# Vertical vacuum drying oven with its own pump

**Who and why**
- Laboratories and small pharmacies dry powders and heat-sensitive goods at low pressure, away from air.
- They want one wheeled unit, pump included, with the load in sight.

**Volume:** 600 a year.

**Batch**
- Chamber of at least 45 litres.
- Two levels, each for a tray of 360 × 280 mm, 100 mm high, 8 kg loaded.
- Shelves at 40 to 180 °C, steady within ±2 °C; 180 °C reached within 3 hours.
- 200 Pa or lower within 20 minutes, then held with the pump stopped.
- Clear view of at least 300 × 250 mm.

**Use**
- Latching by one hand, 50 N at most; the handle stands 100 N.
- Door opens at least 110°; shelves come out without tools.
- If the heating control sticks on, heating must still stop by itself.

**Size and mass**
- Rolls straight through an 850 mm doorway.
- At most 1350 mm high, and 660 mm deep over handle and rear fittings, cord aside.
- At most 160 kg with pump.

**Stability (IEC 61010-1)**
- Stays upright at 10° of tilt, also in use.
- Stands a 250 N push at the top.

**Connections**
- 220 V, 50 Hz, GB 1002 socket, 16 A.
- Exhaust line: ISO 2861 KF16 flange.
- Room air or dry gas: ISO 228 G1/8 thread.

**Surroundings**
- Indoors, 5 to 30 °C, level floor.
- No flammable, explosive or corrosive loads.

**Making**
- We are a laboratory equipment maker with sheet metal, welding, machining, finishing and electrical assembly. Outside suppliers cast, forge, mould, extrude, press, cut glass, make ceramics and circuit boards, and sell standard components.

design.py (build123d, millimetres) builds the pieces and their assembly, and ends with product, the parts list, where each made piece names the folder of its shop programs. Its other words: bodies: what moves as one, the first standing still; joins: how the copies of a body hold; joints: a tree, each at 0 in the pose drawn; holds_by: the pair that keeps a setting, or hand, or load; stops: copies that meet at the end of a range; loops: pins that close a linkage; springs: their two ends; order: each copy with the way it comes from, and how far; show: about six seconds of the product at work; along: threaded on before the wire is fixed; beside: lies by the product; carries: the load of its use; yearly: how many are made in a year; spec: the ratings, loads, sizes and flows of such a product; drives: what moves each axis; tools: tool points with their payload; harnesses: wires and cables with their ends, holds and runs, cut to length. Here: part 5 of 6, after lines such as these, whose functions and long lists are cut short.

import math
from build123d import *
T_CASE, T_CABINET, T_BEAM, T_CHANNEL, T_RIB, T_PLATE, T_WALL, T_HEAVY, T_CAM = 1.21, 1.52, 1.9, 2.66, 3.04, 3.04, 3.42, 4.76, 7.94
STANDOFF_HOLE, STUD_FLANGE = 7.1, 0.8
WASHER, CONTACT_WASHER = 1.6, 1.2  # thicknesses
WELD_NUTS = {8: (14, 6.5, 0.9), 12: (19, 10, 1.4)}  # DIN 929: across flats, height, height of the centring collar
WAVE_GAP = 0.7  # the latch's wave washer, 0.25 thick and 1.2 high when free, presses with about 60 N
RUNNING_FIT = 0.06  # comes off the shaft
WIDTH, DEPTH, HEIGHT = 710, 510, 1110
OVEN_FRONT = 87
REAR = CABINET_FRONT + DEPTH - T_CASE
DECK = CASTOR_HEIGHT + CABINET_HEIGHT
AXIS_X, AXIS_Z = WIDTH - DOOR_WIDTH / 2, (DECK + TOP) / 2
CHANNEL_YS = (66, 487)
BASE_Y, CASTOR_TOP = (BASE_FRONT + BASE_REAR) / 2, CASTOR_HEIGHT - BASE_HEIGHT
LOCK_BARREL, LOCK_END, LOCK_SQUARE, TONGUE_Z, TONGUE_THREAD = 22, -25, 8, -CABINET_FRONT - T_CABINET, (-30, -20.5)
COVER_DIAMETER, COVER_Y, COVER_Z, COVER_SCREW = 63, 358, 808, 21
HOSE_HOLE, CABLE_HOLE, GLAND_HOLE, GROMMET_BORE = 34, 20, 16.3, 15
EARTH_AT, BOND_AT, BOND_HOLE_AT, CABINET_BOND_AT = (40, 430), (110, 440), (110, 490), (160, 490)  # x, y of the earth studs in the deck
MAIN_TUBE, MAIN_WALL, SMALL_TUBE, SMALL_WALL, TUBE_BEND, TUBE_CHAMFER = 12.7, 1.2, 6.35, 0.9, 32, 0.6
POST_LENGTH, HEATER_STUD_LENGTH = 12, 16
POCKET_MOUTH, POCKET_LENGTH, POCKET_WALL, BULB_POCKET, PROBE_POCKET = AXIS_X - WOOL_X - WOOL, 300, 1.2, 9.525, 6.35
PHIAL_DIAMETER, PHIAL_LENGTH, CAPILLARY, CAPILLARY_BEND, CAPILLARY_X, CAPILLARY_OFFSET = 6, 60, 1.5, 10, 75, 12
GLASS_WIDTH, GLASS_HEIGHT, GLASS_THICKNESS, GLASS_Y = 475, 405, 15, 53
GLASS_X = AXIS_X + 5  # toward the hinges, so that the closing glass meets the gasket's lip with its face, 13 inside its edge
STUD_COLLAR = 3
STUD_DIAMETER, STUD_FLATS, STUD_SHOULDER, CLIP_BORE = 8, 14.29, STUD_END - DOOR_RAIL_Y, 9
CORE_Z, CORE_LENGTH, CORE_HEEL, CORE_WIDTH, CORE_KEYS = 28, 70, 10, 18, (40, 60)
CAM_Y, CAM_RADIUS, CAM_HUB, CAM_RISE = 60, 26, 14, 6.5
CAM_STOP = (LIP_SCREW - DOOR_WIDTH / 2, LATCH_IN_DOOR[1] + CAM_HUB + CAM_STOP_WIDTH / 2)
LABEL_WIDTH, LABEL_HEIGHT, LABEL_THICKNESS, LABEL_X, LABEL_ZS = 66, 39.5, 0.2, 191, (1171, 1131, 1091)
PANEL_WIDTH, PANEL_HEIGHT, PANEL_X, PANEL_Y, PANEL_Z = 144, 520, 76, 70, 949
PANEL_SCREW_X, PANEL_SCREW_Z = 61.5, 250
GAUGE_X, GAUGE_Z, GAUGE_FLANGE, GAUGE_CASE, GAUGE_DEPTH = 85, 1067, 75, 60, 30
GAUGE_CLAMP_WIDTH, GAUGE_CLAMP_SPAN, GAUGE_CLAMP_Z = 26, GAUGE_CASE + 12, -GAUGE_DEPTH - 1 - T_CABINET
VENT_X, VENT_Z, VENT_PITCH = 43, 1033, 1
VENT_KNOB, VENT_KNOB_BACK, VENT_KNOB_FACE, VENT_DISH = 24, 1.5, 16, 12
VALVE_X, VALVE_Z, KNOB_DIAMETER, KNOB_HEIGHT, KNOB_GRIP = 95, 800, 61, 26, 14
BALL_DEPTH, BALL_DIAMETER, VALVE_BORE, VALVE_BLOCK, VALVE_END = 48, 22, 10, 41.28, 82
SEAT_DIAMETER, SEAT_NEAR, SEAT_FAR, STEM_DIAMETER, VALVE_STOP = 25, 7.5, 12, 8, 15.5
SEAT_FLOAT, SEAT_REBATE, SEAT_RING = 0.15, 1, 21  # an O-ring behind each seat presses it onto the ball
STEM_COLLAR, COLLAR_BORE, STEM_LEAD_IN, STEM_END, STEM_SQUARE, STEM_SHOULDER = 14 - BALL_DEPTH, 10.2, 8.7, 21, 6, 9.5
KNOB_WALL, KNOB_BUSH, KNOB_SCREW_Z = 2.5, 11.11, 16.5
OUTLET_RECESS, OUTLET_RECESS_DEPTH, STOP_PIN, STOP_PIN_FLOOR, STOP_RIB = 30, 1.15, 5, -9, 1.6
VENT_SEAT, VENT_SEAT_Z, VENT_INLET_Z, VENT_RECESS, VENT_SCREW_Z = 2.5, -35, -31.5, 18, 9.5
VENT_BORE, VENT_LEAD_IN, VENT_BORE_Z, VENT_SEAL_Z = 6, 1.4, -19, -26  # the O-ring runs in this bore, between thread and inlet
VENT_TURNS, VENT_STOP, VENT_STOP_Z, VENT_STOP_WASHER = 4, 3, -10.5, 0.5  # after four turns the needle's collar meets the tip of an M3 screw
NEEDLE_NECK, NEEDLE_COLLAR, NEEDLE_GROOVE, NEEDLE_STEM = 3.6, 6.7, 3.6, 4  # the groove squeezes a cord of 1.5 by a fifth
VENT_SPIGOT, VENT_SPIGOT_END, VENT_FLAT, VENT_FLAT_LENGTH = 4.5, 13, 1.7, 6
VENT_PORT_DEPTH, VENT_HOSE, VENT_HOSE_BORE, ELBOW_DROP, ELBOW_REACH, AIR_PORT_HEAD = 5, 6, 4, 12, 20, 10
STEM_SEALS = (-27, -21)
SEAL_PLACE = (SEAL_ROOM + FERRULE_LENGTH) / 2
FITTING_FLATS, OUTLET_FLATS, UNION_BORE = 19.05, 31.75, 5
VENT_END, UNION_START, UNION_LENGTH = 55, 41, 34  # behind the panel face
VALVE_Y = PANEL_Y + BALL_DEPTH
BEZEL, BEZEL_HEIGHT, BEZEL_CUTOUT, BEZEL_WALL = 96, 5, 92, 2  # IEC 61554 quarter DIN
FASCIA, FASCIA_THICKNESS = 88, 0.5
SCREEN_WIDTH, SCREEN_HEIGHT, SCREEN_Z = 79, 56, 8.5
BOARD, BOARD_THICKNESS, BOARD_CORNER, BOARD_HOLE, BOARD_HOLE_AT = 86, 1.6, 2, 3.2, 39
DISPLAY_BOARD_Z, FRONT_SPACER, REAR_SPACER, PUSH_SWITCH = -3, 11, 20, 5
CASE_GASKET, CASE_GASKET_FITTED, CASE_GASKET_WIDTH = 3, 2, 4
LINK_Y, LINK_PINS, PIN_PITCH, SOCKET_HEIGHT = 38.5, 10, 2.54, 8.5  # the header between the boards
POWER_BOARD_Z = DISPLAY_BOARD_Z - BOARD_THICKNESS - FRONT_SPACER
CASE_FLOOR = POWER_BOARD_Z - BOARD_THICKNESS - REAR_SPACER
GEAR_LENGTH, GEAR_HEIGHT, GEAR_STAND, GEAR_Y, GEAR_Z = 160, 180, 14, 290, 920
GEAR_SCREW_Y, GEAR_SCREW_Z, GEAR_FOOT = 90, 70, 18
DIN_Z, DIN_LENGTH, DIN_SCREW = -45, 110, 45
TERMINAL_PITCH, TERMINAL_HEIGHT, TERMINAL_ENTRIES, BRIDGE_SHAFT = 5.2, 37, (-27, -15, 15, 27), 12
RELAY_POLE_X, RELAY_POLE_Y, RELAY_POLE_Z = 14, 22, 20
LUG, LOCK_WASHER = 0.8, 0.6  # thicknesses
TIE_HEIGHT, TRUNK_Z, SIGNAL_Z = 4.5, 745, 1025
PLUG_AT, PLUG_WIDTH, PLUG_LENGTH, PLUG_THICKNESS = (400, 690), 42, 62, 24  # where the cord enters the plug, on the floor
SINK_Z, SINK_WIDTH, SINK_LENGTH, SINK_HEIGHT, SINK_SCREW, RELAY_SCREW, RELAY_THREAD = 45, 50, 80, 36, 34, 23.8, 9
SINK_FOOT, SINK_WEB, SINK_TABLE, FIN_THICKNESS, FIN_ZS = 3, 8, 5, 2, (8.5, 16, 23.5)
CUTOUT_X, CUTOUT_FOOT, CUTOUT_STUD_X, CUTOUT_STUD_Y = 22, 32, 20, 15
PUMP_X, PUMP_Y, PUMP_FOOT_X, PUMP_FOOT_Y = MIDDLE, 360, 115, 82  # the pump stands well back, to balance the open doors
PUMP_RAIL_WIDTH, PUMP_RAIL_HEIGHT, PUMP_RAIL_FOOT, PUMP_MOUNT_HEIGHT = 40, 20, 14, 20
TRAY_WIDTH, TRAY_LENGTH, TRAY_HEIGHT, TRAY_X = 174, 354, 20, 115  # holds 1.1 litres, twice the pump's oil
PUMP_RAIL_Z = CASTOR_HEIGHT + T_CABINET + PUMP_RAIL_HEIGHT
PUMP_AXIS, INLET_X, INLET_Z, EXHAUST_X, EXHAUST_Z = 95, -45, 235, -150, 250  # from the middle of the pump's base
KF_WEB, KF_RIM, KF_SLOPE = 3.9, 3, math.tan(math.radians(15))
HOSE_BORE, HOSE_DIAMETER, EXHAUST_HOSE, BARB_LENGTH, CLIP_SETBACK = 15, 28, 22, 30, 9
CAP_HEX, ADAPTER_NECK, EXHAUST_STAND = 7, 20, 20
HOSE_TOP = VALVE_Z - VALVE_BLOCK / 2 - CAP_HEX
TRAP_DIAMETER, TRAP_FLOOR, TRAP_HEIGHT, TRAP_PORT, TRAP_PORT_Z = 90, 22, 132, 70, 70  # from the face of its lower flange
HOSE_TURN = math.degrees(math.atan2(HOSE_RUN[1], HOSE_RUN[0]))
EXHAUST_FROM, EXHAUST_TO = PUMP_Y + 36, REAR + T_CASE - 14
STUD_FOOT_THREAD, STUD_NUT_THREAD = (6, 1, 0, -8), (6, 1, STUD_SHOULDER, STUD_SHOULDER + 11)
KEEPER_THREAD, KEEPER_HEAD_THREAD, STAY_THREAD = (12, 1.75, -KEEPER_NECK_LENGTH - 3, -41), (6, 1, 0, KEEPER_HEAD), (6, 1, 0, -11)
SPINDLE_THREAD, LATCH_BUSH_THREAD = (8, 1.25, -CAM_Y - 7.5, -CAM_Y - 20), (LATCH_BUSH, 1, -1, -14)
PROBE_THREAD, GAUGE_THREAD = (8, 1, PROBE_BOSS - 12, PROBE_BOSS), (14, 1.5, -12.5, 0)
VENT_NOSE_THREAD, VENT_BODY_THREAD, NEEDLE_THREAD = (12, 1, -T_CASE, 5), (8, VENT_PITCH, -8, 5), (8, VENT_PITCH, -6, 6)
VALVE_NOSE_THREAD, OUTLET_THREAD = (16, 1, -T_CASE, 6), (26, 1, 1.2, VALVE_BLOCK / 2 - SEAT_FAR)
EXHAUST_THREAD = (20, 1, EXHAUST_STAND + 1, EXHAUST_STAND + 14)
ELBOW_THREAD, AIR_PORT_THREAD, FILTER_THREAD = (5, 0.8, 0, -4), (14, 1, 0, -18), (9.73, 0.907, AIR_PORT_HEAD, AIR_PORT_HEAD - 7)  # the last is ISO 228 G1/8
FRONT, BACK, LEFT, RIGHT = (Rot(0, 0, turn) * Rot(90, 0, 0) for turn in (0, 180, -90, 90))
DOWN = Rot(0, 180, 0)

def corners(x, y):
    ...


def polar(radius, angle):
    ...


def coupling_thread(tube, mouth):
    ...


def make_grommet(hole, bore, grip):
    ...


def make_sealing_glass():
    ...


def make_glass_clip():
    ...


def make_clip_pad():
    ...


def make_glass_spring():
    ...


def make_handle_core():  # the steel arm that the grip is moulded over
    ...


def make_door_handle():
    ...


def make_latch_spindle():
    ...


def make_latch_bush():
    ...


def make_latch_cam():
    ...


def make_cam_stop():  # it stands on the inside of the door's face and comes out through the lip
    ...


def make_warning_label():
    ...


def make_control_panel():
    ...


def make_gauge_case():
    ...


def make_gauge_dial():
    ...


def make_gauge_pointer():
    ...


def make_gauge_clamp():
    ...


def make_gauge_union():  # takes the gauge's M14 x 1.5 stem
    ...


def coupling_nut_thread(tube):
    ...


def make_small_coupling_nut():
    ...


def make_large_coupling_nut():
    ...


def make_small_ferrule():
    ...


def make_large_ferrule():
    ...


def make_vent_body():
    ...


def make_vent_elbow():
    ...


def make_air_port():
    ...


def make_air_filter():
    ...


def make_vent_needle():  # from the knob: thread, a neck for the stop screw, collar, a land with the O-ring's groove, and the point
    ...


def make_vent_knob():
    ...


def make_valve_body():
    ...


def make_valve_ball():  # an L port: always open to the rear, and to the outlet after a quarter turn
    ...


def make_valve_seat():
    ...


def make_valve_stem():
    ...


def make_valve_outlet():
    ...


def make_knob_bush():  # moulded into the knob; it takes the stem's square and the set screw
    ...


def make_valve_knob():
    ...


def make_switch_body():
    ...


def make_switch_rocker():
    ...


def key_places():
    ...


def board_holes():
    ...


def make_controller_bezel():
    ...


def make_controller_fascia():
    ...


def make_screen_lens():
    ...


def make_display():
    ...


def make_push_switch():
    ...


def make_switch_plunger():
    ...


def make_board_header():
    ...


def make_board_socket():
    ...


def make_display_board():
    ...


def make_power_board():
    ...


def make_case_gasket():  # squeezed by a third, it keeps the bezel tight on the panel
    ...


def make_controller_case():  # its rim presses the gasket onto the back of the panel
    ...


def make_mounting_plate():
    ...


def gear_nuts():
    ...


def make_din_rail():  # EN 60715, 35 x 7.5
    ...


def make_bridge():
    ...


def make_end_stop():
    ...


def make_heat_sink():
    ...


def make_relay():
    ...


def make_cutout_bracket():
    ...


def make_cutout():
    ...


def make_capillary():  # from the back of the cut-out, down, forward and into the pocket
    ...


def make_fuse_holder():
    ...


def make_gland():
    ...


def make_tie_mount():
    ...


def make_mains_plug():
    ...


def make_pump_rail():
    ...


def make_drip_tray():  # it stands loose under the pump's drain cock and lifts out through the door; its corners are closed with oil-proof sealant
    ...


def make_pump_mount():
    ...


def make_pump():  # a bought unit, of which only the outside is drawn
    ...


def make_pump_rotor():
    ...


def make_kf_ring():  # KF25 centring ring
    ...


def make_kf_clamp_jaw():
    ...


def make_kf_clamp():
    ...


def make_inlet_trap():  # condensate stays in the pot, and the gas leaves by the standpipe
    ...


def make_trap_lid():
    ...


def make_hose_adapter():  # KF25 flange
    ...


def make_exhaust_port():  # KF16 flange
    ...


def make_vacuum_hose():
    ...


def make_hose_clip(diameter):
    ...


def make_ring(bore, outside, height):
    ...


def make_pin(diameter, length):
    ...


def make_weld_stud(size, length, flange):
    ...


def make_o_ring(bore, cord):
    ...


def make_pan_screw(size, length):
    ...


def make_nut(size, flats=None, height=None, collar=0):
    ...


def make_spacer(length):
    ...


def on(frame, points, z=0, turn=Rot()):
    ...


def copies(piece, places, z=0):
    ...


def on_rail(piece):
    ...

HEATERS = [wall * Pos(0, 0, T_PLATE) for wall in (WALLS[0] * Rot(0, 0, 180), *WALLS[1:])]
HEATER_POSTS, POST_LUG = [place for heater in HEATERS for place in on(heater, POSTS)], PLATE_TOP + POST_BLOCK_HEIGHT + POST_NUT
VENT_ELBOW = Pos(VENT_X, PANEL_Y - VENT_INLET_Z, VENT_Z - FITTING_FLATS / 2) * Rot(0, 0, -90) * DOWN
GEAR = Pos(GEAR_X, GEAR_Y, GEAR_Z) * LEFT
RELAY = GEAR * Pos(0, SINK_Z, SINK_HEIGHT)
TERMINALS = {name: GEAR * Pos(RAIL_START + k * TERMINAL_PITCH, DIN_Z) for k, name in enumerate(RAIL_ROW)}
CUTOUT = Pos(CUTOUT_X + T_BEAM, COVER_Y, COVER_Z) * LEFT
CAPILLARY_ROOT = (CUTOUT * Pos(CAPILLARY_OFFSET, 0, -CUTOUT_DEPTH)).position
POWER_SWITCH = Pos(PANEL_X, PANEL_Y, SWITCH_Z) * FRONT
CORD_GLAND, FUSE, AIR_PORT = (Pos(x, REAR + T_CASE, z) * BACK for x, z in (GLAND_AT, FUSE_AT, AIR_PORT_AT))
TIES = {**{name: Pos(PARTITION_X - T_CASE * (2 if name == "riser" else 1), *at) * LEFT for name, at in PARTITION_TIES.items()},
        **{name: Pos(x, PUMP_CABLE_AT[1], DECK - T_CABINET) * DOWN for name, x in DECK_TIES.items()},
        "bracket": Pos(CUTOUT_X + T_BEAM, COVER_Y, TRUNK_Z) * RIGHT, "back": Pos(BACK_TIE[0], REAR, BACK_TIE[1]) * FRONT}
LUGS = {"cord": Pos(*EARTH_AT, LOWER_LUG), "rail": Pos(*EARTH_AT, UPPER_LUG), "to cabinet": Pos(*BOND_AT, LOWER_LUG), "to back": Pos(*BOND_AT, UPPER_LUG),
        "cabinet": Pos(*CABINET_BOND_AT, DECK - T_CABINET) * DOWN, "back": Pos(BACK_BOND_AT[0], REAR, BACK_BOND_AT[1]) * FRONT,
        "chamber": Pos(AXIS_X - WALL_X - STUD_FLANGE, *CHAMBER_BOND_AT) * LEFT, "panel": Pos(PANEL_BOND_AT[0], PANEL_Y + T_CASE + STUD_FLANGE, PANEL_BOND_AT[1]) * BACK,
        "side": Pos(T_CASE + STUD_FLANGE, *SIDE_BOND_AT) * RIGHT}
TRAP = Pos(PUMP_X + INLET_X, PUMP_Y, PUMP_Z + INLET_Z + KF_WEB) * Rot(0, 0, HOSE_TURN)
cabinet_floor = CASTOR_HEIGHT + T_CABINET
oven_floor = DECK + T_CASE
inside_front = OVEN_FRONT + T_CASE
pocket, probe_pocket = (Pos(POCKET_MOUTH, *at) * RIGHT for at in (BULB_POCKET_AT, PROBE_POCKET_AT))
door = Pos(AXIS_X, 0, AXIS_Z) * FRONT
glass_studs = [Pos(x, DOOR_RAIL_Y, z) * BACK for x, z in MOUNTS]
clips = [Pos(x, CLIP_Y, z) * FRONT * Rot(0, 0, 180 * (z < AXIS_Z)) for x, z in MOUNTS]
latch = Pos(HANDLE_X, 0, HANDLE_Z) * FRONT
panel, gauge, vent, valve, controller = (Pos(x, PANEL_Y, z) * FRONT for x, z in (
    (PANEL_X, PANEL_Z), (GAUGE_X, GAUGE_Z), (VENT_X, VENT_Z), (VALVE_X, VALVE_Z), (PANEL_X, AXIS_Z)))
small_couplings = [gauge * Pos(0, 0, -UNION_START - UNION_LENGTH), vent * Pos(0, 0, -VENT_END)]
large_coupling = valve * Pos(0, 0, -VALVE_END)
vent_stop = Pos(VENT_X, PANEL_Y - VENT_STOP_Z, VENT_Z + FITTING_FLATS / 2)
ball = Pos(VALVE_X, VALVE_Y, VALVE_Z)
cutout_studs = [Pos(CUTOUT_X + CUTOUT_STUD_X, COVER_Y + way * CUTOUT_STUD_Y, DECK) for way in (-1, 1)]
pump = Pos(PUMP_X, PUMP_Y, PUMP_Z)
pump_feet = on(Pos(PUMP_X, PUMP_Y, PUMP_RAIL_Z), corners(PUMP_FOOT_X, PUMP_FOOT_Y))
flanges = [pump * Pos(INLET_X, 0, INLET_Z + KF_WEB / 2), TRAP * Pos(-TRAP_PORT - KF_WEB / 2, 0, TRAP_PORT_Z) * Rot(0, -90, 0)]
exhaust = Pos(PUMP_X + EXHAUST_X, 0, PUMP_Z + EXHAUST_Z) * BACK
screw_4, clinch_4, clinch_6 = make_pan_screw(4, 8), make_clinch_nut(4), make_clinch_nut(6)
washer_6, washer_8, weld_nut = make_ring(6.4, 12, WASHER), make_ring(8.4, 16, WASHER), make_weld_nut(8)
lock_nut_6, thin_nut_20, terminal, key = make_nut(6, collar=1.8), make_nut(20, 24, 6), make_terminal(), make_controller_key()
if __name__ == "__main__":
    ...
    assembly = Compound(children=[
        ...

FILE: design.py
        *copies(make_glass_spring(), glass_studs, STUD_COLLAR),  # Glass spring

        *copies(washer_6, glass_studs, STUD_SHOULDER),  # Glass stud washer
        *copies(lock_nut_6, glass_studs, STUD_SHOULDER + WASHER),  # Glass stud nut
        Pos(GLASS_X, GLASS_Y, AXIS_Z) * BACK * make_sealing_glass(),  # Sealing glass-1
        *copies(make_glass_clip(), clips),  # Glass clip
        *copies(make_clip_pad(), clips),  # Clip pad
        latch * make_latch_bush(),  # Latch bush-1
        latch * Pos(0, 0, -T_CABINET) * DOWN * thin_nut_20,  # Latch bush nut-1
        latch * make_door_handle(),  # Door handle-1
        latch * make_latch_spindle(),  # Latch spindle-1
        latch * Pos(0, 0, CORE_Z) * make_handle_core(),  # Handle core-1
        latch * Pos(0, 0, -CAM_Y) * make_ring(12.5, 18, WAVE_GAP),  # Latch wave washer-1
        latch * Pos(0, 0, -CAM_Y) * make_latch_cam(),  # Latch cam-1
        latch * Pos(0, 0, -CAM_Y - T_CAM) * DOWN * washer_8,  # Cam washer-1
        latch * Pos(0, 0, -CAM_Y - T_CAM - WASHER) * DOWN * make_nut(8, collar=2.4),  # Cam nut-1
        door * Pos(*CAM_STOP, -T_CABINET) * Rot(0, 90, 0) * make_cam_stop(),  # Cam stop-1
        *copies(make_warning_label(), [Pos(LABEL_X, 0, z) * FRONT for z in LABEL_ZS]),  # Warning label

        panel * make_control_panel(),  # Control panel-1
        *copies(make_ring(4, STANDOFF_HOLE, OVEN_FRONT - PANEL_Y), on(panel, corners(PANEL_SCREW_X, PANEL_SCREW_Z), PANEL_Y - inside_front)),  # Panel standoff
        *copies(screw_4, on(panel, corners(PANEL_SCREW_X, PANEL_SCREW_Z))),  # Panel screw
        gauge * make_gauge_case(),  # Gauge case-1
        gauge * make_gauge_dial(),  # Gauge dial-1
        gauge * make_gauge_pointer(),  # Gauge pointer-1
        gauge * Pos(0, 0, 0.5) * make_pin(56, 2),  # Gauge lens-1
        gauge * Pos(0, 0, GAUGE_CLAMP_Z) * make_gauge_clamp(),  # Gauge clamp-1
        gauge * Pos(0, 0, GAUGE_CLAMP_Z) * DOWN * make_nut(14, 21, 7),  # Gauge nut-1
        gauge * Pos(0, 0, GAUGE_THREAD[2] - UNION_START) * make_ring(5, 12, 1.5),  # Gauge washer-1
        gauge * Pos(0, 0, -UNION_START) * make_gauge_union(),  # Gauge union-1
        *copies(make_o_ring(6, 2), small_couplings, SEAL_PLACE),  # Small coupling seal
        *copies(make_small_ferrule(), small_couplings),  # Small ferrule
        *copies(make_small_coupling_nut(), small_couplings),  # Small coupling nut
        vent * make_vent_body(),  # Vent body-1
        vent * make_nut(12, 14, 4),  # Vent nut-1
        vent * make_vent_needle(),  # Vent needle-1
        vent * Pos(0, 0, VENT_SEAL_Z) * make_o_ring(3.5, 1.5),  # Needle seal-1
        vent_stop * make_ring(3.2, 7, VENT_STOP_WASHER),  # Vent stop washer-1
        vent_stop * Pos(0, 0, VENT_STOP_WASHER) * make_pan_screw(VENT_STOP, 8),  # Vent stop screw-1
        vent * make_vent_knob(),  # Vent knob-1
        Pos(VENT_X, PANEL_Y - VENT_SCREW_Z, VENT_Z - VENT_FLAT - 8) * DOWN * make_pin(3, -8),  # Vent set screw-1
        VENT_ELBOW * make_vent_elbow(),  # Vent elbow-1
        AIR_PORT * make_air_port(),  # Air port-1
        AIR_PORT * Pos(0, 0, -T_CASE) * DOWN * make_nut(14, 17, 4),  # Air port nut-1
        AIR_PORT * make_air_filter(),  # Air filter-1
        valve * make_valve_body(),  # Valve body-1
        valve * make_nut(16, 19, 5),  # Valve nut-1
        valve * Pos(*polar(VALVE_STOP, 45), STOP_PIN_FLOOR) * make_pin(STOP_PIN, 16),  # Valve stop pin-1
        valve * make_valve_stem(),  # Valve stem-1
        *copies(make_o_ring(5.5, 1.5), [valve * Pos(0, 0, z) for z in STEM_SEALS]),  # Stem seal
        ball * FRONT * make_valve_ball(),  # Valve ball-1
        *copies(make_valve_seat(), [ball, ball * DOWN]),  # Valve seat
        *copies(make_o_ring(SEAT_RING, 1.5), [ball, ball * DOWN], SEAT_FAR - (SEAT_FLOAT + SEAT_REBATE) / 2),  # Seat seal
        ball * Pos(0, 0, -VALVE_BLOCK / 2) * make_valve_outlet(),  # Valve outlet-1
        ball * Pos(0, 0, (OUTLET_RECESS_DEPTH - VALVE_BLOCK) / 2) * make_o_ring(26, 1.5),  # Outlet seal-1
        large_coupling * Pos(0, 0, SEAL_PLACE) * make_o_ring(12.5, 2),  # Large coupling seal-1
        large_coupling * make_large_ferrule(),  # Large ferrule-1
        large_coupling * make_large_coupling_nut(),  # Large coupling nut-1
        valve * make_valve_knob(),  # Valve knob-1
        valve * make_knob_bush(),  # Knob bush-1
        Pos(VALVE_X - (STEM_SQUARE - RUNNING_FIT) / 2 - 4, PANEL_Y - KNOB_SCREW_Z, VALVE_Z) * LEFT * make_pin(3, -4),  # Knob set screw-1
        POWER_SWITCH * make_switch_body(),  # Switch body-1
        POWER_SWITCH * make_switch_rocker(),  # Switch rocker-1
        controller * make_controller_bezel(),  # Controller bezel-1
        controller * Pos(0, 0, BEZEL_HEIGHT - FASCIA_THICKNESS) * make_controller_fascia(),  # Controller fascia-1
        controller * Pos(0, SCREEN_Z, BEZEL_HEIGHT - FASCIA_THICKNESS) * make_screen_lens(),  # Screen lens-1
        controller * Pos(0, SCREEN_Z, DISPLAY_BOARD_Z) * make_display(),  # Display-1
        *copies(make_push_switch(), on(controller, key_places(), DISPLAY_BOARD_Z)),  # Push switch
        *copies(make_switch_plunger(), on(controller, key_places(), DISPLAY_BOARD_Z)),  # Switch plunger
        controller * Pos(*key_places()[0], DISPLAY_BOARD_Z) * key,  # Set key-1
        *copies(key, on(controller, key_places()[1:], DISPLAY_BOARD_Z)),  # Arrow key
        *copies(make_ring(3, 4, -4), on(controller, board_holes(), DISPLAY_BOARD_Z, DOWN)),  # Bezel insert
        controller * Pos(0, 0, DISPLAY_BOARD_Z - BOARD_THICKNESS) * make_display_board(),  # Display board-1
        controller * Pos(0, LINK_Y, DISPLAY_BOARD_Z - BOARD_THICKNESS) * DOWN * make_board_header(),  # Board header-1
        controller * Pos(0, LINK_Y, POWER_BOARD_Z) * make_board_socket(),  # Board socket-1
        *copies(make_spacer(FRONT_SPACER), on(controller, board_holes(), DISPLAY_BOARD_Z - BOARD_THICKNESS, DOWN)),  # Front spacer
        controller * Pos(0, 0, POWER_BOARD_Z) * DOWN * make_power_board(),  # Power board-1
        *copies(make_spacer(REAR_SPACER), on(controller, board_holes(), POWER_BOARD_Z - BOARD_THICKNESS, DOWN)),  # Rear spacer
        controller * Pos(0, 0, -T_CASE - CASE_GASKET) * make_case_gasket(),  # Case gasket-1
        controller * Pos(0, 0, -T_CASE - CASE_GASKET_FITTED) * make_controller_case(),  # Controller case-1
        *copies(make_pan_screw(3, 8), on(controller, board_holes(), CASE_FLOOR - BEZEL_WALL, DOWN)),  # Case screw

        GEAR * make_mounting_plate(),  # Mounting plate-1
        *copies(clinch_4, on(GEAR, corners(GEAR_SCREW_Y, GEAR_SCREW_Z), -GEAR_STAND - T_CASE, DOWN)),  # Partition nut
        *copies(screw_4, on(GEAR, corners(GEAR_SCREW_Y, GEAR_SCREW_Z), T_CABINET - GEAR_STAND)),  # Mounting plate screw
        *copies(clinch_4, on(GEAR, gear_nuts(), -T_CABINET, DOWN)),  # Mounting plate nut
        GEAR * Pos(0, DIN_Z) * make_din_rail(),  # DIN rail-1
        *copies(screw_4, on(GEAR, gear_nuts()[:2], 1)),  # DIN rail screw
        *copies(make_end_stop(), on_rail("End stop")),  # End stop
        *copies(terminal, on_rail("Live terminal")),  # Live terminal
        *copies(terminal, on_rail("Neutral terminal")),  # Neutral terminal
        *copies(terminal, on_rail("Earth terminal")),  # Earth terminal
        TERMINALS["Neutral terminal-1"] * Pos(TERMINAL_PITCH / 2, 0, TERMINAL_HEIGHT) * make_bridge(),  # Neutral bridge-1
        GEAR * Pos(0, SINK_Z) * make_heat_sink(),  # Heat sink-1
        *copies(screw_4, on(GEAR, gear_nuts()[2:], SINK_FOOT)),  # Heat sink screw
        RELAY * make_relay(),  # Solid state relay-1
        *copies(make_pan_screw(4, 10), on(GEAR, [(0, SINK_Z - RELAY_SCREW), (0, SINK_Z + RELAY_SCREW)], SINK_HEIGHT + 3)),  # Relay screw
        Pos(CUTOUT_X + CUTOUT_FOOT / 2, COVER_Y, oven_floor) * make_cutout_bracket(),  # Cut-out bracket-1
        *copies(make_pin(4, 10), cutout_studs),  # Bracket stud
        *copies(make_nut(4), cutout_studs, T_CASE + T_BEAM),  # Bracket nut
        CUTOUT * make_cutout(),  # Thermal cut-out-1
        Pos(CAPILLARY_ROOT) * make_capillary(),  # Cut-out capillary-1
        pocket * Pos(0, 0, POCKET_LENGTH - PHIAL_LENGTH) * make_pin(PHIAL_DIAMETER, PHIAL_LENGTH),  # Cut-out phial-1
        CUTOUT * Pos(0, 0, T_BEAM) * make_nut(10, 16, 5),  # Cut-out nut-1
        CORD_GLAND * make_gland(),  # Cord gland-1
        FUSE * make_fuse_holder(),  # Fuse holder-1
        *copies(make_nut(16, 22, 5), [CORD_GLAND * DOWN, FUSE * DOWN], T_CASE),  # Gland nut
        *copies(make_pin(5, 16), [Pos(*EARTH_AT, DECK), Pos(*BOND_AT, DECK), Pos(*CABINET_BOND_AT, DECK) * DOWN, LUGS["back"] * Pos(0, 0, -T_CASE)]),  # Earth stud
        *copies(make_weld_stud(5, 10, 9), [LUGS["chamber"], LUGS["panel"], LUGS["side"]], -STUD_FLANGE),  # Welded earth stud
        *copies(make_ring(5.3, 10, LOCK_WASHER), LUGS.values(), LUG),  # Earth washer
        *copies(make_nut(5), LUGS.values(), LUG + LOCK_WASHER),  # Earth nut
        Pos(*BOND_HOLE_AT, DECK - T_CABINET) * make_grommet(CABLE_HOLE, GROMMET_BORE, T_CABINET + T_CASE),  # Deck grommet-1
        *copies(make_tie_mount(), TIES.values()),  # Tie mount
        Pos(*PLUG_AT) * Rot(0, 0, 180) * make_mains_plug(),  # Mains plug-1

        *copies(make_pump_rail(), [Pos(PUMP_X + way * PUMP_FOOT_X, sum(CHANNEL_YS) / 2, PUMP_RAIL_Z) for way in (-1, 1)]),  # Pump rail
        *copies(clinch_6, [place * DOWN for place in pump_feet], T_CABINET),  # Pump rail nut
        Pos(TRAY_X, sum(CHANNEL_YS) / 2, cabinet_floor) * make_drip_tray(),  # Drip tray-1
        *copies(make_pump_mount(), pump_feet),  # Pump mount
        pump * make_pump(),  # Vacuum pump-1
        pump * Pos(0, 0, PUMP_AXIS) * RIGHT * make_pump_rotor(),  # Pump rotor-1
        *copies(lock_nut_6, on(pump, corners(PUMP_FOOT_X, PUMP_FOOT_Y), 6)),  # Pump nut
        TRAP * make_inlet_trap(),  # Inlet trap-1
        TRAP * Pos(0, 0, TRAP_HEIGHT) * make_trap_lid(),  # Trap lid-1
        *copies(make_kf_ring(), flanges),  # Centring ring
        *copies(make_o_ring(28, 5), flanges),  # Inlet seal
        *copies(make_kf_clamp_jaw(), flanges),  # Inlet clamp jaw
        *copies(make_kf_clamp(), [place * Rot(180, 0, 0) for place in flanges]),  # Inlet clamp
        flanges[1] * Pos(0, 0, KF_WEB / 2) * make_hose_adapter(),  # Hose adapter-1
        Pos(VALVE_X, VALVE_Y, HOSE_TOP) * Rot(0, 0, HOSE_TURN) * make_vacuum_hose(),  # Vacuum hose-1
        *copies(make_hose_clip(HOSE_DIAMETER), [Pos(VALVE_X, VALVE_Y, HOSE_TOP - CLIP_SETBACK) * Rot(0, 0, 90) * Rot(180, 0, 0), flanges[1] * Pos(0, 0, KF_WEB / 2 + ADAPTER_NECK + CLIP_SETBACK)]),  # Vacuum hose clip
        exhaust * Pos(0, 0, EXHAUST_FROM) * make_ring(HOSE_BORE, EXHAUST_HOSE, EXHAUST_TO - EXHAUST_FROM),  # Exhaust hose-1
        *copies(make_hose_clip(EXHAUST_HOSE), [exhaust * Pos(0, 0, y) for y in (EXHAUST_FROM + CLIP_SETBACK, EXHAUST_TO - CLIP_SETBACK)]),  # Exhaust hose clip
        exhaust * Pos(0, 0, REAR + T_CASE + EXHAUST_STAND) * DOWN * make_exhaust_port(),  # Exhaust port-1
        exhaust * Pos(0, 0, REAR) * DOWN * thin_nut_20,  # Exhaust port nut-1
    ])


# ================================================================ product
def made(name, material, finish, **more):
    return {name: {"folder": name.lower().replace(" ", "_").replace("-", ""), "material": material, "finish": finish, **more}}


def bought(names, what, **more):
    return {name: {"bought": what, **more} for name in names.split(", ")}


def thread(male, d, pitch, start, end, at=(0, 0)):
    """A thread along z between two heights, or between two points."""
    start, end = ([*at, z] if isinstance(z, (int, float)) else list(z) for z in (start, end))
    return {"male": male, "d": d, "pitch": pitch, "from": start, "to": end}


def each(name, last, first=1):
    return [f"{name}-{k}" for k in range(first, last + 1)]


def joined(how, these, those):
    """Joins each of these to those, which are shared out evenly."""
    these, those = ([names] if isinstance(names, str) else names for names in (these, those))
    return [[name, those[k * len(those) // len(these)], how] for k, name in enumerate(these)]


def put(names, way=None, travel=30, **more):
    step = {"put": [names] if isinstance(names, str) else names, **more}
    return {**step, "from": way, "travel": travel} if way else step


def group(name, *steps):
    return {"group": name, "steps": list(steps)}


def earthed(lug, *further):
    return [put(f"Earth {part}-{list(LUGS).index(lug) + 1}", path=[heading(LUGS[lug], z=45), *further]) for part in ("washer", "nut")]


def heater_group(k):
    out, inward = (heading(HEATERS[k - 1], z=way) for way in (1, -1))
    return group(f"heater {k}", put(f"Heater card-{k}"), put(f"Heater-{k}", in_place="wound"), put(f"@cold end {2 * k - 1}", out), put(f"@cold end {2 * k}", out),
                 put(f"Outer mica-{k}", out), put("@pocket plate" if out == BELOW else f"Heater plate-{k}", out),
                 put(f"Post block-{k}", out), put(each("Post nut", 2 * k, 2 * k - 1), out), put(f"Inner mica-{k}", inward))


def fan_nuts(before, along):
    """Four nuts that come in between the fan's flanges, two from below and two from above."""
    return [put(each("Fan nut", before + last, before + last - 1), path=[[0, along, 0], [0, 0, z]]) for last, z in ((2, -40), (4, 120))]


def spot(place, x=0, y=0, z=0):
    return [round(value, 2) for value in (place * Pos(x, y, z)).position]


def heading(place, x=0, y=0, z=0):
    return [round(value, 2) for value in (place * Pos(x, y, z)).position - place.position]


def wire_end(copy, by, place, *pins, out=(0, 0, 1)):
    """Wires that end on a unit. pins and out are in the unit's own frame."""
    middle = [sum(values) / len(pins) for values in zip(*pins)]
    return {"on": copy, "by": by, "at": spot(place, *middle), "out": heading(place, *out), "pins": {str(k): spot(place, *pin) for k, pin in enumerate(pins, 1)}}


def spade_end(copy, place, tip, *tabs):
    return wire_end(copy, "spade 6.3", place, *((x, y, tip + 4) for x, y in tabs), out=(0, 0, -1))


def terminal_end(copy, *entries):
    """Entries count from the lowest, 1, to the highest, 4."""
    return wire_end(copy, "ferrule", TERMINALS[copy], *((0, TERMINAL_ENTRIES[k - 1], TERMINAL_HEIGHT) for k in entries))


def lug_end(copy, lug, out, by="ring M5"):
    return {"on": copy, "by": by, "at": spot(LUGS[lug]), "out": out, "row": heading(LUGS[lug], z=1)}


def post_end(k):
    post = HEATER_POSTS[k - 1]
    return {"on": f"Heater post-{k}", "by": "ring M4 nickel", "at": spot(post, z=POST_LUG), "out": heading(post, x=1), "row": heading(post, z=1)}


def glass_tape(rib, x, z, along):
    """Ribs with odd numbers belong to the front hoop."""
    return {"by": "tape", "on": rib, "at": [x, GAP_YS[1 - int(rib[-1]) % 2], AXIS_Z + z], "along": along}


def heater_link(k, start, end, run, holds):
    return {"name": f"Heater link {k}", "after": "Heater nut-16", "ends": {"a": post_end(start), "b": post_end(end)}, "holds": holds,
            "runs": [["a", *run, "b"]], "wires": [[f"L_HEAT{k}", "a.1", "b.1", HEATER_WIRE, HEATING_AMPS]]}


def relay_end(x, y):
    """The input's screws are the upper pair, the load's the lower."""
    return {"on": "Solid state relay-1", "by": "fork M4", "at": spot(RELAY, x * RELAY_POLE_X, y * RELAY_POLE_Y, RELAY_POLE_Z), "out": heading(RELAY, y=y), "row": heading(RELAY, z=1)}


def tie_mount(name):
    return f"Tie mount-{list(TIES).index(name) + 1}"


def tie(name, bundle, along):
    return {name: {"tie": tie_mount(name), "at": spot(TIES[name], z=TIE_HEIGHT + bundle / 2), "along": along}}


def link(name, net, size, amps, start, length, end):
    return {"name": name, "after": WIRED_AFTER, "ends": {"a": start, "b": end}, "runs": [["a", *length, "b"]], "wires": [[net, "a.1", "b.1", size, amps]]}


def hinge(name, base, at, axis, **more):
    return {"name": name, "type": "hinge", "on": base, "moves": name, "at": list(at), "axis": list(axis), **more}


def slide(name, base, at, axis, **more):
    return {**hinge(name, base, at, axis, **more), "type": "slide"}


def stop(joint, at, *between):
    return {"joint": joint, "at": at, "between": list(between)}


ABOVE, BELOW, BEFORE, BEHIND, LEFT_SIDE, RIGHT_SIDE = [0, 0, 1], [0, 0, -1], [0, -1, 0], [0, 1, 0], [-1, 0, 0], [1, 0, 0]
OUT_BEHIND = [0, DEPTH + 40, 0]
WALL_SIDES = [ABOVE, RIGHT_SIDE, BELOW, LEFT_SIDE]
SHEET, PLATE, GALVANISED, STAINLESS, TURNED_STAINLESS = "steel DC01", "mild steel S235", "galvanised steel DX51D", "stainless steel 304", "stainless steel 303"
GREY, ZINC, BRIGHT, BLACK = "#d6d5ce paint", "zinc steel", "stainless steel", "#1c1f28 plastic"
CASTOR = "swivel castor 50 x 20, 70 high, polyurethane, M12 stem, 60 kg, with brake at the front"
LOCK = "quarter-turn cam lock M22 with key, fob and tie"
GAUGE = "Bourdon vacuum gauge 60 mm, 0 to -0.1 MPa, front flange, M14 x 1.5 rear stem"
SWITCH = "two-pole rocker switch 250 V 16 A, lit, 30 x 22 cut-out"
THERMOSTAT = "safety thermostat 300 C, manual reset, 250 V 16 A, with capillary and phial 6 x 60"
PUMP = "two-stage rotary vane vacuum pump 2 l/s, motor 220 V 370 W 1400 rpm with switch and thermal protector, KF25 inlet, mist filter"
FAN = "axial fan 120 x 120 x 38, EC motor 220 V 6 W 2700 rpm, class II, 160 m3/h, with lead"
KEYS = ["Set key-1", *each("Arrow key", 3)]
BOARDS = [f"{side} lagging-1" for side in ("Top", "Right", "Bottom", "Left")]
SIDE_PACKINGS = [*each("Large pipe packing", 2), *each("Small pipe packing", 2), "Pocket packing-1", "Lead packing-1"]
VITON = dict(material="rubber FKM", finish="black rubber")
BARE = dict(material=STAINLESS, finish=BRIGHT)

PIECES = [
    *(made(name, SHEET, GREY) for name in (
        "Cabinet shell", "Cabinet floor", "Castor channel", "Deck beam", "Cabinet back", "Cabinet door", "Cabinet door stiffener", "Pump rail",
        "Oven shell", "Oven front", "Oven floor", "Chamber runner", "Partition", "Side strip", "Side panel", "Round cover", "Oven back",
        "Door pan", "Door liner", "Door rail", "Long reveal", "Short reveal")),
    *(made(name, PLATE, GREY) for name in ("Base rail", "Hinge leaf", "Hinge knuckle", "Hinge post", "Keeper plate", "Pivot plate", "Pivot pin", "Cam stop", "Stay bracket")),
    made("Door stop pin", PLATE, GREY, folder="pivot_pin"),
    made("Hinge bracket", "structural steel S355", GREY),
    *(made(name, GALVANISED, ZINC) for name in ("Gauge clamp", "Mounting plate", "Slot cover", "Cut-out bracket", "Drip tray")),
    *(made(name, STAINLESS, BRIGHT) for name in (
        "Chamber lower", "Chamber upper", "Chamber back", "Chamber rim", "Long rib", "Short rib", "Back rib", "Chamber foot", "Shelf rail", "Shelf guide",
        "Suction pipe", "Vent pipe", "Gauge pipe", "Heater plate", "Heater tab", "Bulb pocket", "Probe pocket", "Latch cam")),
    *(made(name, "aluminium 1050-H14", "aluminium") for name in ("Long spreader", "Short spreader")),
    *(made(name, TURNED_STAINLESS, BRIGHT) for name in ("Cabinet hinge pin", "Small ferrule", "Large ferrule", "Valve ball", "Valve stem", "Hose adapter")),
    *(made(f"{side} lagging", "ceramic fibre board", "#e8dfb8 plastic") for side in ("Top", "Bottom", "Left", "Right", "Back")),
    *(made(name, PLATE, ZINC) for name in ("Lock tongue", "Door stay", "Handle core")),
    made("Stay screw", TURNED_STAINLESS, BRIGHT, threads=[thread(True, *STAY_THREAD)]),
    made("Latch keeper", TURNED_STAINLESS, BRIGHT, threads=[thread(True, *KEEPER_THREAD), thread(True, *KEEPER_HEAD_THREAD)]),
    made("Keeper head", "brass C360", "brass", threads=[thread(False, *KEEPER_HEAD_THREAD)]),
    *(made(name, "mica sheet", "#c9bd9c plastic") for name in ("Inner mica", "Heater card", "Outer mica", "Post cover")),
    *(made(name, "ceramic steatite", "#f1ecdf plastic") for name in ("Post block", "Stud bush")),
    made("Foot pad", "G10 laminate", "#9fae7c plastic"),
    made("Shelf", "aluminium 5052-H32", "aluminium"),
    made("Probe boss", STAINLESS, BRIGHT, threads=[thread(False, *PROBE_THREAD)]),
    made("Pivot bush", "phosphor bronze", "bronze"),
    made("Glass stud", TURNED_STAINLESS, BRIGHT, threads=[thread(True, *STUD_FOOT_THREAD), thread(True, *STUD_NUT_THREAD)]),
    made("Glass spring", "stainless spring steel 301", BRIGHT),
    made("Glass clip", "aluminium 6063-T6", "aluminium"),
    made("Clip pad", "silicone", "#d8d8d2 plastic"),
    made("Latch bush", "brass C360", "chrome", threads=[thread(True, *LATCH_BUSH_THREAD)]),
    made("Door handle", "bakelite", BLACK),
    made("Latch spindle", TURNED_STAINLESS, BRIGHT, threads=[thread(True, *SPINDLE_THREAD)]),
    made("Warning label", "PET", "#f5cf1e plastic"),
    made("Door gasket", "silicone", "#3a3c3e plastic"),
    made("Control panel", SHEET, "#eef2fb paint"),
    made("Gauge union", TURNED_STAINLESS, BRIGHT, threads=[thread(False, *GAUGE_THREAD), thread(True, *coupling_thread(SMALL_TUBE, -UNION_LENGTH))]),
    made("Small coupling nut", "brass C360", "brass", threads=[thread(False, *coupling_nut_thread(SMALL_TUBE))]),
    made("Large coupling nut", "brass C360", "brass", threads=[thread(False, *coupling_nut_thread(MAIN_TUBE))]),
    made("Vent body", "brass C360", "brass", threads=[
        thread(True, *VENT_NOSE_THREAD), thread(False, *VENT_BODY_THREAD), thread(True, *coupling_thread(SMALL_TUBE, -VENT_END)),
        thread(False, *ELBOW_THREAD[:2], (0, -FITTING_FLATS / 2, VENT_INLET_Z), (0, VENT_PORT_DEPTH - FITTING_FLATS / 2, VENT_INLET_Z)),
        thread(False, VENT_STOP, 0.5, (0, FITTING_FLATS / 2, VENT_STOP_Z), (0, NEEDLE_COLLAR / 2, VENT_STOP_Z))]),
    made("Vent needle", TURNED_STAINLESS, BRIGHT, threads=[thread(True, *NEEDLE_THREAD)]),
    made("Vent knob", "acetal (POM)", "#33363f plastic", threads=[thread(False, 3, 0.5, (0, -VENT_SPIGOT / 2, VENT_SCREW_Z), (0, -VENT_KNOB / 2, VENT_SCREW_Z))]),
    made("Valve body", "aluminium 6061-T6", "aluminium", threads=[
        thread(True, *VALVE_NOSE_THREAD), thread(True, *coupling_thread(MAIN_TUBE, -VALVE_END)),
        thread(False, *OUTLET_THREAD[:2], (0, 1.5 - SEAT_FAR, -BALL_DEPTH), (0, -VALVE_BLOCK / 2, -BALL_DEPTH))]),
    made("Valve seat", "PTFE", "white plastic"),
    made("Valve outlet", TURNED_STAINLESS, BRIGHT, threads=[thread(True, *OUTLET_THREAD)]),
    made("Valve knob", "ABS", BLACK),
    made("Knob bush", "brass C360", "brass", threads=[thread(False, 3, 0.5, (-STEM_SQUARE / 2, 0, KNOB_SCREW_Z), (-KNOB_BUSH / 2, 0, KNOB_SCREW_Z))]),
    made("Exhaust port", "aluminium 6061-T6", "aluminium", threads=[thread(True, *EXHAUST_THREAD)]),
    made("Controller bezel", "ABS V0", "#2a2d36 plastic"),
    made("Controller case", "ABS V0", "#2a2d36 plastic"),
    made("Case gasket", "foam", "black rubber"),
    made("Controller fascia", "PC", "#e4e4e8 plastic"),
    made("Screen lens", "PC", "#3d3e4c plastic"),
    made("Set key", "silicone", "#e8683c plastic", folder="controller_key"),
    made("Arrow key", "silicone", "#cfd0d4 plastic", folder="controller_key"),
    made("Display board", "FR4", "green plastic"),
    made("Power board", "FR4", "green plastic"),

    bought("Cabinet back screw, Side screw, Round cover screw, Oven back screw, Liner screw, Panel screw, Mounting plate screw, Slot cover screw, DIN rail screw, Heat sink screw", "ISO7045 M4x8"),
    bought("Relay screw", "ISO7045 M4x10"),
    bought("Fan screw", "ISO7045 M4x16"),
    bought("Case screw, Vent stop screw", "ISO7045 M3x8"),
    bought("Tongue screw", "ISO7045 M5x8"),
    bought("Vent set screw", "ISO4026 M3x8"),
    bought("Knob set screw", "ISO4026 M3x4"),
    bought("Hinge bolt", "ISO4017 M6x16"),
    bought("Deck bolt", "ISO4017 M8x16"),
    bought("Foot bolt", "ISO4017 M8x30"),
    bought("Cabinet back nut, Side nut, Round cover nut, Oven back nut, Liner nut, Partition nut, Slot cover nut, Mounting plate nut", "CLINCH M4"),
    bought("Hinge post nut, Door rail nut, Pump rail nut", "CLINCH M6"),
    bought("Bracket nut", "ISO4032 M4"),
    bought("Earth nut", "ISO4032 M5"),
    bought("Post nut", "ISO4035 M4", **BARE),
    bought("Lead nut", "ISO4032 M4", **BARE),
    bought("Heater nut", "flange nut DIN 6923 M6, A2", **BARE, threads=[thread(False, 6, 1, 0, 6)]),
    bought("Keeper lock nut", "ISO4032 M12"),
    bought("Glass stud nut, Pump nut, Stay nut", "ISO7040 M6"),
    bought("Fan nut", "ISO10511 M4"),
    bought("Cam nut", "ISO7040 M8"),
    bought("Cut-out nut", "ISO4035 M10x1"),
    bought("Gauge nut", "ISO4035 M14x1.5"),
    bought("Latch bush nut, Exhaust port nut", "panel nut M20 x 1", material="brass C360", finish="brass", threads=[thread(False, 20, 1, 0, 6)]),
    bought("Vent stop washer", "ISO7089 M3"),
    bought("Hinge bolt washer, Glass stud washer", "ISO7089 M6"),

    bought("Deck washer, Foot washer, Cam washer", "ISO7089 M8"),
    bought("Hinge washer", "NYLON M6"),
    bought("Latch wave washer", "wave spring washer 12.5 x 18 x 0.25, three waves, free height 1.2", material="stainless spring steel 301", finish=BRIGHT),
    bought("Hinge clip", "DIN6799 5"),
    bought("Door bumper", "self-adhesive domed silicone bumper 16 x 3.5, 40 Shore A", material="silicone", finish="black rubber"),
    bought("Shelf pin", "self-clinching flush pin 5 x 4, A2", **BARE),
    bought("Valve stop pin", "ISO2338 5x16"),
    bought("Panel standoff", "STANDOFF M4x17"),
    bought("Bracket stud", "STUD M4x10"),
    bought("Earth stud", "STUD M5x16"),
    bought("Bezel insert", "INSERT M3x4"),
    bought("Cord gland, Deck gland", "GLAND M16"),
    bought("Small coupling seal", "ORING 6x2", **VITON),
    bought("Large coupling seal", "ORING 12.5x2", **VITON),
    bought("Stem seal", "ORING 5.5x1.5", **VITON),
    bought("Needle seal", "ORING 3.5x1.5", **VITON),
    bought("Seat seal", "ORING 21x1.5", **VITON),
    bought("Outlet seal", "ORING 26x1.5", **VITON),
    bought("Inlet seal", "ORING 28x5", **VITON),
    bought("Keeper weld nut, Castor nut", "weld nut DIN 929 M12", material=PLATE, finish="steel", threads=[thread(False, 12, 1.75, 0, WELD_NUTS[12][1])]),
    bought("Deck nut", "weld nut DIN 929 M8", material=PLATE, finish="steel", threads=[thread(False, 8, 1.25, 0, WELD_NUTS[8][1])]),
    bought("Foot nut", "weld nut DIN 929 M8, A2", **BARE, threads=[thread(False, 8, 1.25, 0, WELD_NUTS[8][1])]),
    bought("Heater stud", "weld stud ISO 13918 PT M6 x 16, A2", **BARE, threads=[thread(True, 6, 1, 1, HEATER_STUD_LENGTH)]),
    bought("Heater post", "weld stud ISO 13918 PT M4 x 12, A2", **BARE, threads=[thread(True, 4, 0.7, 1, POST_LENGTH)]),
    bought("Lead washer", "serrated lock washer DIN 6798 A 4.3, A2", **BARE),
    bought("Tongue washer", "ribbed contact washer NF E 25-511 L 5, A2", **BARE),
    bought("Lagging pin", "weld stud ISO 13918 UT 5 x 50, A2", **BARE),
    bought("Lagging clip", "push-on insulation clip 38 for 5 mm pins", **BARE),
    bought("Lock nut", "panel nut M22 x 1.5", material=PLATE, finish=ZINC, threads=[thread(False, LOCK_BARREL, 1.5, 0, 5)]),
    bought("Vent nut", "panel nut M12 x 1", material="brass C360", finish="brass", threads=[thread(False, 12, 1, 0, 4)]),
    bought("Air port nut", "panel nut M14 x 1", material="brass C360", finish="brass", threads=[thread(False, 14, 1, 0, 4)]),
    bought("Vent elbow", "swivel push-in elbow M5 for 6 mm hose, brass with FKM seals", material="brass C360", finish="chrome", threads=[thread(True, *ELBOW_THREAD)]),
    bought("Air port", "bulkhead push-in fitting for 6 mm hose, G1/8 inside, M14 x 1, brass with FKM seals", material="brass C360", finish="chrome",
           threads=[thread(True, *AIR_PORT_THREAD), thread(False, *FILTER_THREAD)]),
    bought("Air filter", "breather filter G1/8 with sintered disc, 5 micron", material="brass C360", finish="brass", threads=[thread(True, *FILTER_THREAD)]),
    bought("Valve nut", "panel nut M16 x 1", material="brass C360", finish="brass", threads=[thread(False, 16, 1, 0, 5)]),
    bought("Gland nut, Deck gland nut", "gland lock nut M16 x 1.5", material="PA6", finish="black plastic", threads=[thread(False, 16, 1.5, 0, 5)]),
    bought("Front spacer", "hexagon spacer M3 x 11, male-female", material="brass C360", finish="brass", threads=[thread(True, 3, 0.5, 0, -5.5), thread(False, 3, 0.5, FRONT_SPACER, FRONT_SPACER - 8)]),
    bought("Rear spacer", "hexagon spacer M3 x 20, male-female", material="brass C360", finish="brass", threads=[thread(True, 3, 0.5, 0, -5.5), thread(False, 3, 0.5, REAR_SPACER, REAR_SPACER - 8)]),
    bought("Probe washer", "copper sealing ring DIN 7603 A 8 x 12 x 1", material="copper", finish="copper"),
    bought("Gauge washer", "copper gauge washer 5 x 12 x 1.5", material="copper", finish="copper"),
    bought("Hose grommet", "rubber grommet 28 in 34", material="rubber EPDM", finish="black rubber"),
    bought("Partition grommet", "silicone grommet 15 in 20", material="silicone", finish="#b5482e plastic"),
    bought("Sensor grommet", "silicone grommet 22 in 28", material="silicone", finish="#b5482e plastic"),
    bought("Probe grommet", "silicone grommet 15 in 26", material="silicone", finish="#b5482e plastic"),
    bought("Lagging rope", "ceramic fibre packing rope 20 x 20", material="ceramic fibre board", finish="#f1ecdf plastic"),
    bought("Foot packing, Large pipe packing, Small pipe packing, Pocket packing, Lead packing", "needled ceramic fibre blanket, strip 40 x 6",
           material="ceramic fibre board", finish="#f1ecdf plastic"),
    bought("Lagging band", "stainless banding strap 12 x 0.5", **BARE, flexible=True),
    bought("Castor stem", CASTOR, material=PLATE, finish=ZINC, grams=90, threads=[thread(True, 12, 1.75, CASTOR_TOP, CASTOR_TOP + 25)]),
    bought("Castor fork", CASTOR, material=PLATE, finish=ZINC, grams=100),
    bought("Castor wheel", CASTOR, material="PA6", finish="#8a1f2b plastic", grams=55),  # a polyurethane tread on a nylon centre
    bought("Castor pedal", CASTOR, material=PLATE, finish=ZINC, grams=25),
    bought("Lock body", LOCK, material="zinc", finish="chrome", threads=[thread(True, LOCK_BARREL, 1.5, 0, LOCK_END)]),
    bought("Lock plug", LOCK, material="brass C360", finish="brass", threads=[thread(False, 5, 0.8, *TONGUE_THREAD)]),
    bought("Key, Key fob", LOCK, material="nickel silver", finish="chrome"),
    bought("Key tie", LOCK, material="PA6", finish="#e6d3c0 plastic"),
    bought("Gauge case", GAUGE, **BARE, grams=140, threads=[thread(True, 14, 1.5, -GAUGE_DEPTH, -52)]),
    bought("Gauge dial", GAUGE, material="aluminium 5052-H32", finish="white paint"),
    bought("Gauge pointer", GAUGE, material="aluminium 5052-H32", finish="black paint"),
    bought("Gauge lens", GAUGE, material="acrylic", finish="clear"),
    bought("Switch body", SWITCH, material="PA6", finish=BLACK, grams=12),
    bought("Switch rocker", SWITCH, material="PC", finish="#14994e plastic", grams=2),
    bought("Display", "backlit segment LCD module 76 x 52, three rows of four digits, with HT1621 driver, 3.3 V, backlight 5 V 0.2 W", material="glass", finish="#30323c plastic", grams=32),
    bought("Push switch, Switch plunger", "tactile switch 6 x 6 x 5, 1.6 N, 12 V 50 mA", material="PA6", finish="black plastic"),
    bought("Board header", "pin header 1 x 10, pitch 2.54", material="PBT-GF30 V0", finish="black plastic"),
    bought("Board socket", "socket strip 1 x 10, pitch 2.54", material="PBT-GF30 V0", finish="black plastic"),
    bought("Outer pane", "toughened glass 360 x 304 x 5, edges ground", material="glass", finish="clear"),
    bought("Sealing glass", "toughened glass 475 x 405 x 15, edges ground", material="glass", finish="clear"),
    bought("Pane edging", "silicone U glazing channel for 5 mm glass", material="silicone", finish="black rubber"),
    bought("Heater", "nichrome 80/20 heating ribbon 2.8 x 0.25, 5.1 m, 55 V 375 W", material="nichrome", finish="blackened steel", flexible=True),
    bought("Probe", "Pt100 temperature probe 4 x 200, class A, M8 x 1, three wires", **BARE, grams=34, threads=[thread(True, 8, 1, 0, -10)]),
    bought("Wall probe", "mineral-insulated Pt100 temperature probe 3 x 300, class B, 500 C, three wires", **BARE, grams=16),
    bought("Thermal cut-out", THERMOSTAT, material=PLATE, finish=ZINC, grams=75, threads=[thread(True, 10, 1, 0, 9)]),
    bought("Cut-out capillary", THERMOSTAT, **BARE, flexible=True),
    bought("Cut-out phial", THERMOSTAT, **BARE, grams=10),
    bought("Pocket plug", "slit silicone plug 7 for a 1.5 mm capillary", material="silicone", finish="#b5482e plastic"),
    bought("Probe plug", "slit silicone plug 4 for a 3 mm probe", material="silicone", finish="#b5482e plastic"),
    bought("Solid state relay", "solid state relay 240 V 25 A, input 3 to 32 V", material="PBT-GF30 V0", finish="black plastic", grams=105),
    bought("DIN rail", "DIN rail EN 60715 35 x 7.5", material=GALVANISED, finish=ZINC),
    bought("End stop", "rail end stop 5.2", material="PA6 V0", finish="grey plastic", grams=5),
    bought("Live terminal", "four-wire terminal block 2.5 mm2 24 A, grey", material="PA6 V0", finish="grey plastic", grams=10),
    bought("Neutral terminal", "four-wire terminal block 2.5 mm2 24 A, blue", material="PA6 V0", finish="#2f63c0 plastic", grams=10),
    bought("Earth terminal", "four-wire earth terminal block 2.5 mm2", material="PA6 V0", finish="#8fbf2a plastic", grams=14),
    bought("Neutral bridge", "plug-in bridge 5.2, two poles, 24 A", material="copper", finish="blue plastic"),
    bought("Welded earth stud", "earthing weld stud M5 x 10 with 9 mm flange, A2", **BARE, threads=[thread(True, 5, 0.8, 1, 10)]),
    bought("Earth washer", "serrated lock washer DIN 6798 A 5.3, A2", **BARE),
    bought("Deck grommet", "rubber grommet 15 in 20", material="rubber EPDM", finish="black rubber"),
    bought("Tie mount", "self-adhesive cable tie mount 19 x 19", material="PA6", finish="white plastic"),
    bought("Mains plug", "moulded three-pin mains plug GB 1002, 250 V 16 A", material="PVC", finish="black plastic", grams=55),
    made("Heat sink", "aluminium 6063-T6", "aluminium", threads=[thread(False, 4, 0.7, SINK_HEIGHT, SINK_HEIGHT - RELAY_THREAD, (0, way * RELAY_SCREW)) for way in (-1, 1)]),
    bought("Fuse holder", "panel fuse holder 250 V with fuse 6.3 x 32, 12 A slow", material="bakelite", finish="black plastic", grams=16, threads=[thread(True, 16, 1.5, 0, -12)]),
    bought("Vacuum pump", PUMP, material="aluminium A380", finish="#56708c paint", grams=19600),
    bought("Pump rotor", PUMP, material="steel C45", finish="black plastic", grams=400),
    bought("Fan case", FAN, material="PBT-GF30 V0", finish="black plastic", grams=220),
    bought("Fan impeller", FAN, material="PBT-GF30 V0", finish="black plastic", grams=90),
    bought("Fan guard", "wire finger guard 120", material=PLATE, finish="chrome"),
    bought("Pump mount", "rubber bobbin mount 25 x 20, two M6 studs", material="rubber NR", finish="black rubber", grams=30,
           threads=[thread(True, 6, 1, 0, -10), thread(True, 6, 1, PUMP_MOUNT_HEIGHT, PUMP_MOUNT_HEIGHT + 15)]),
    bought("Inlet trap, Trap lid", "inlet trap (catch pot) 0.6 l, KF25 at right angles, with sealed lid and drain", **BARE),
    bought("Centring ring", "KF25 centring ring", **BARE),
    bought("Inlet clamp, Inlet clamp jaw", "KF25 hinged clamp with wing nut", material="aluminium A380", finish="aluminium"),
    bought("Vacuum hose", "rubber vacuum hose 15 x 28", material="rubber NR", finish="#a8492f plastic"),
    bought("Exhaust hose", "oil-proof hose 15 x 22", material="rubber NBR", finish="black rubber"),
    bought("Vacuum hose clip", "worm-drive hose clip 20 to 32", **BARE),
    bought("Exhaust hose clip", "worm-drive hose clip 16 to 25", **BARE),
]

# Sheet is spot welded, the chamber TIG welded, base rails, leaves, knuckles, pins and stops MAG welded; studs are stud welded, nuts and the heaters' ribbon resistance welded.
# Nuts, studs and standoffs that are pressed are self-clinching; labels, films, bumpers and tie mounts are self-adhesive.
JOIN_LIST = [
    *joined("weld", ["Cabinet floor-1", *each("Deck beam", 2), *each("Hinge leaf", 2)], "Cabinet shell-1"),
    *joined("weld", each("Castor channel", 2) + each("Pump rail", 2) + each("Base rail", 2), "Cabinet floor-1"),
    *joined("weld", each("Castor nut", 4), each("Base rail", 2) * 2),
    *joined("press", [*each("Cabinet back nut", 7), "Earth stud-3"], "Cabinet shell-1"),
    *joined("press", "Cabinet back nut-8", "Cabinet floor-1"),
    *joined("press", each("Pump rail nut", 4), each("Pump rail", 2) * 2),
    *joined("glue", each("Door bumper", 2), "Cabinet shell-1"),
    *joined("rests", "Drip tray-1", "Cabinet floor-1"),
    *joined("weld", ["Cabinet door stiffener-1", *each("Hinge knuckle", 2)], "Cabinet door-1"),
    *joined("weld", each("Stay bracket", 2), ["Cabinet door-1", "Castor channel-1"]),
    *joined("linked", ["Key-1", "Key fob-1"], "Key tie-1"),
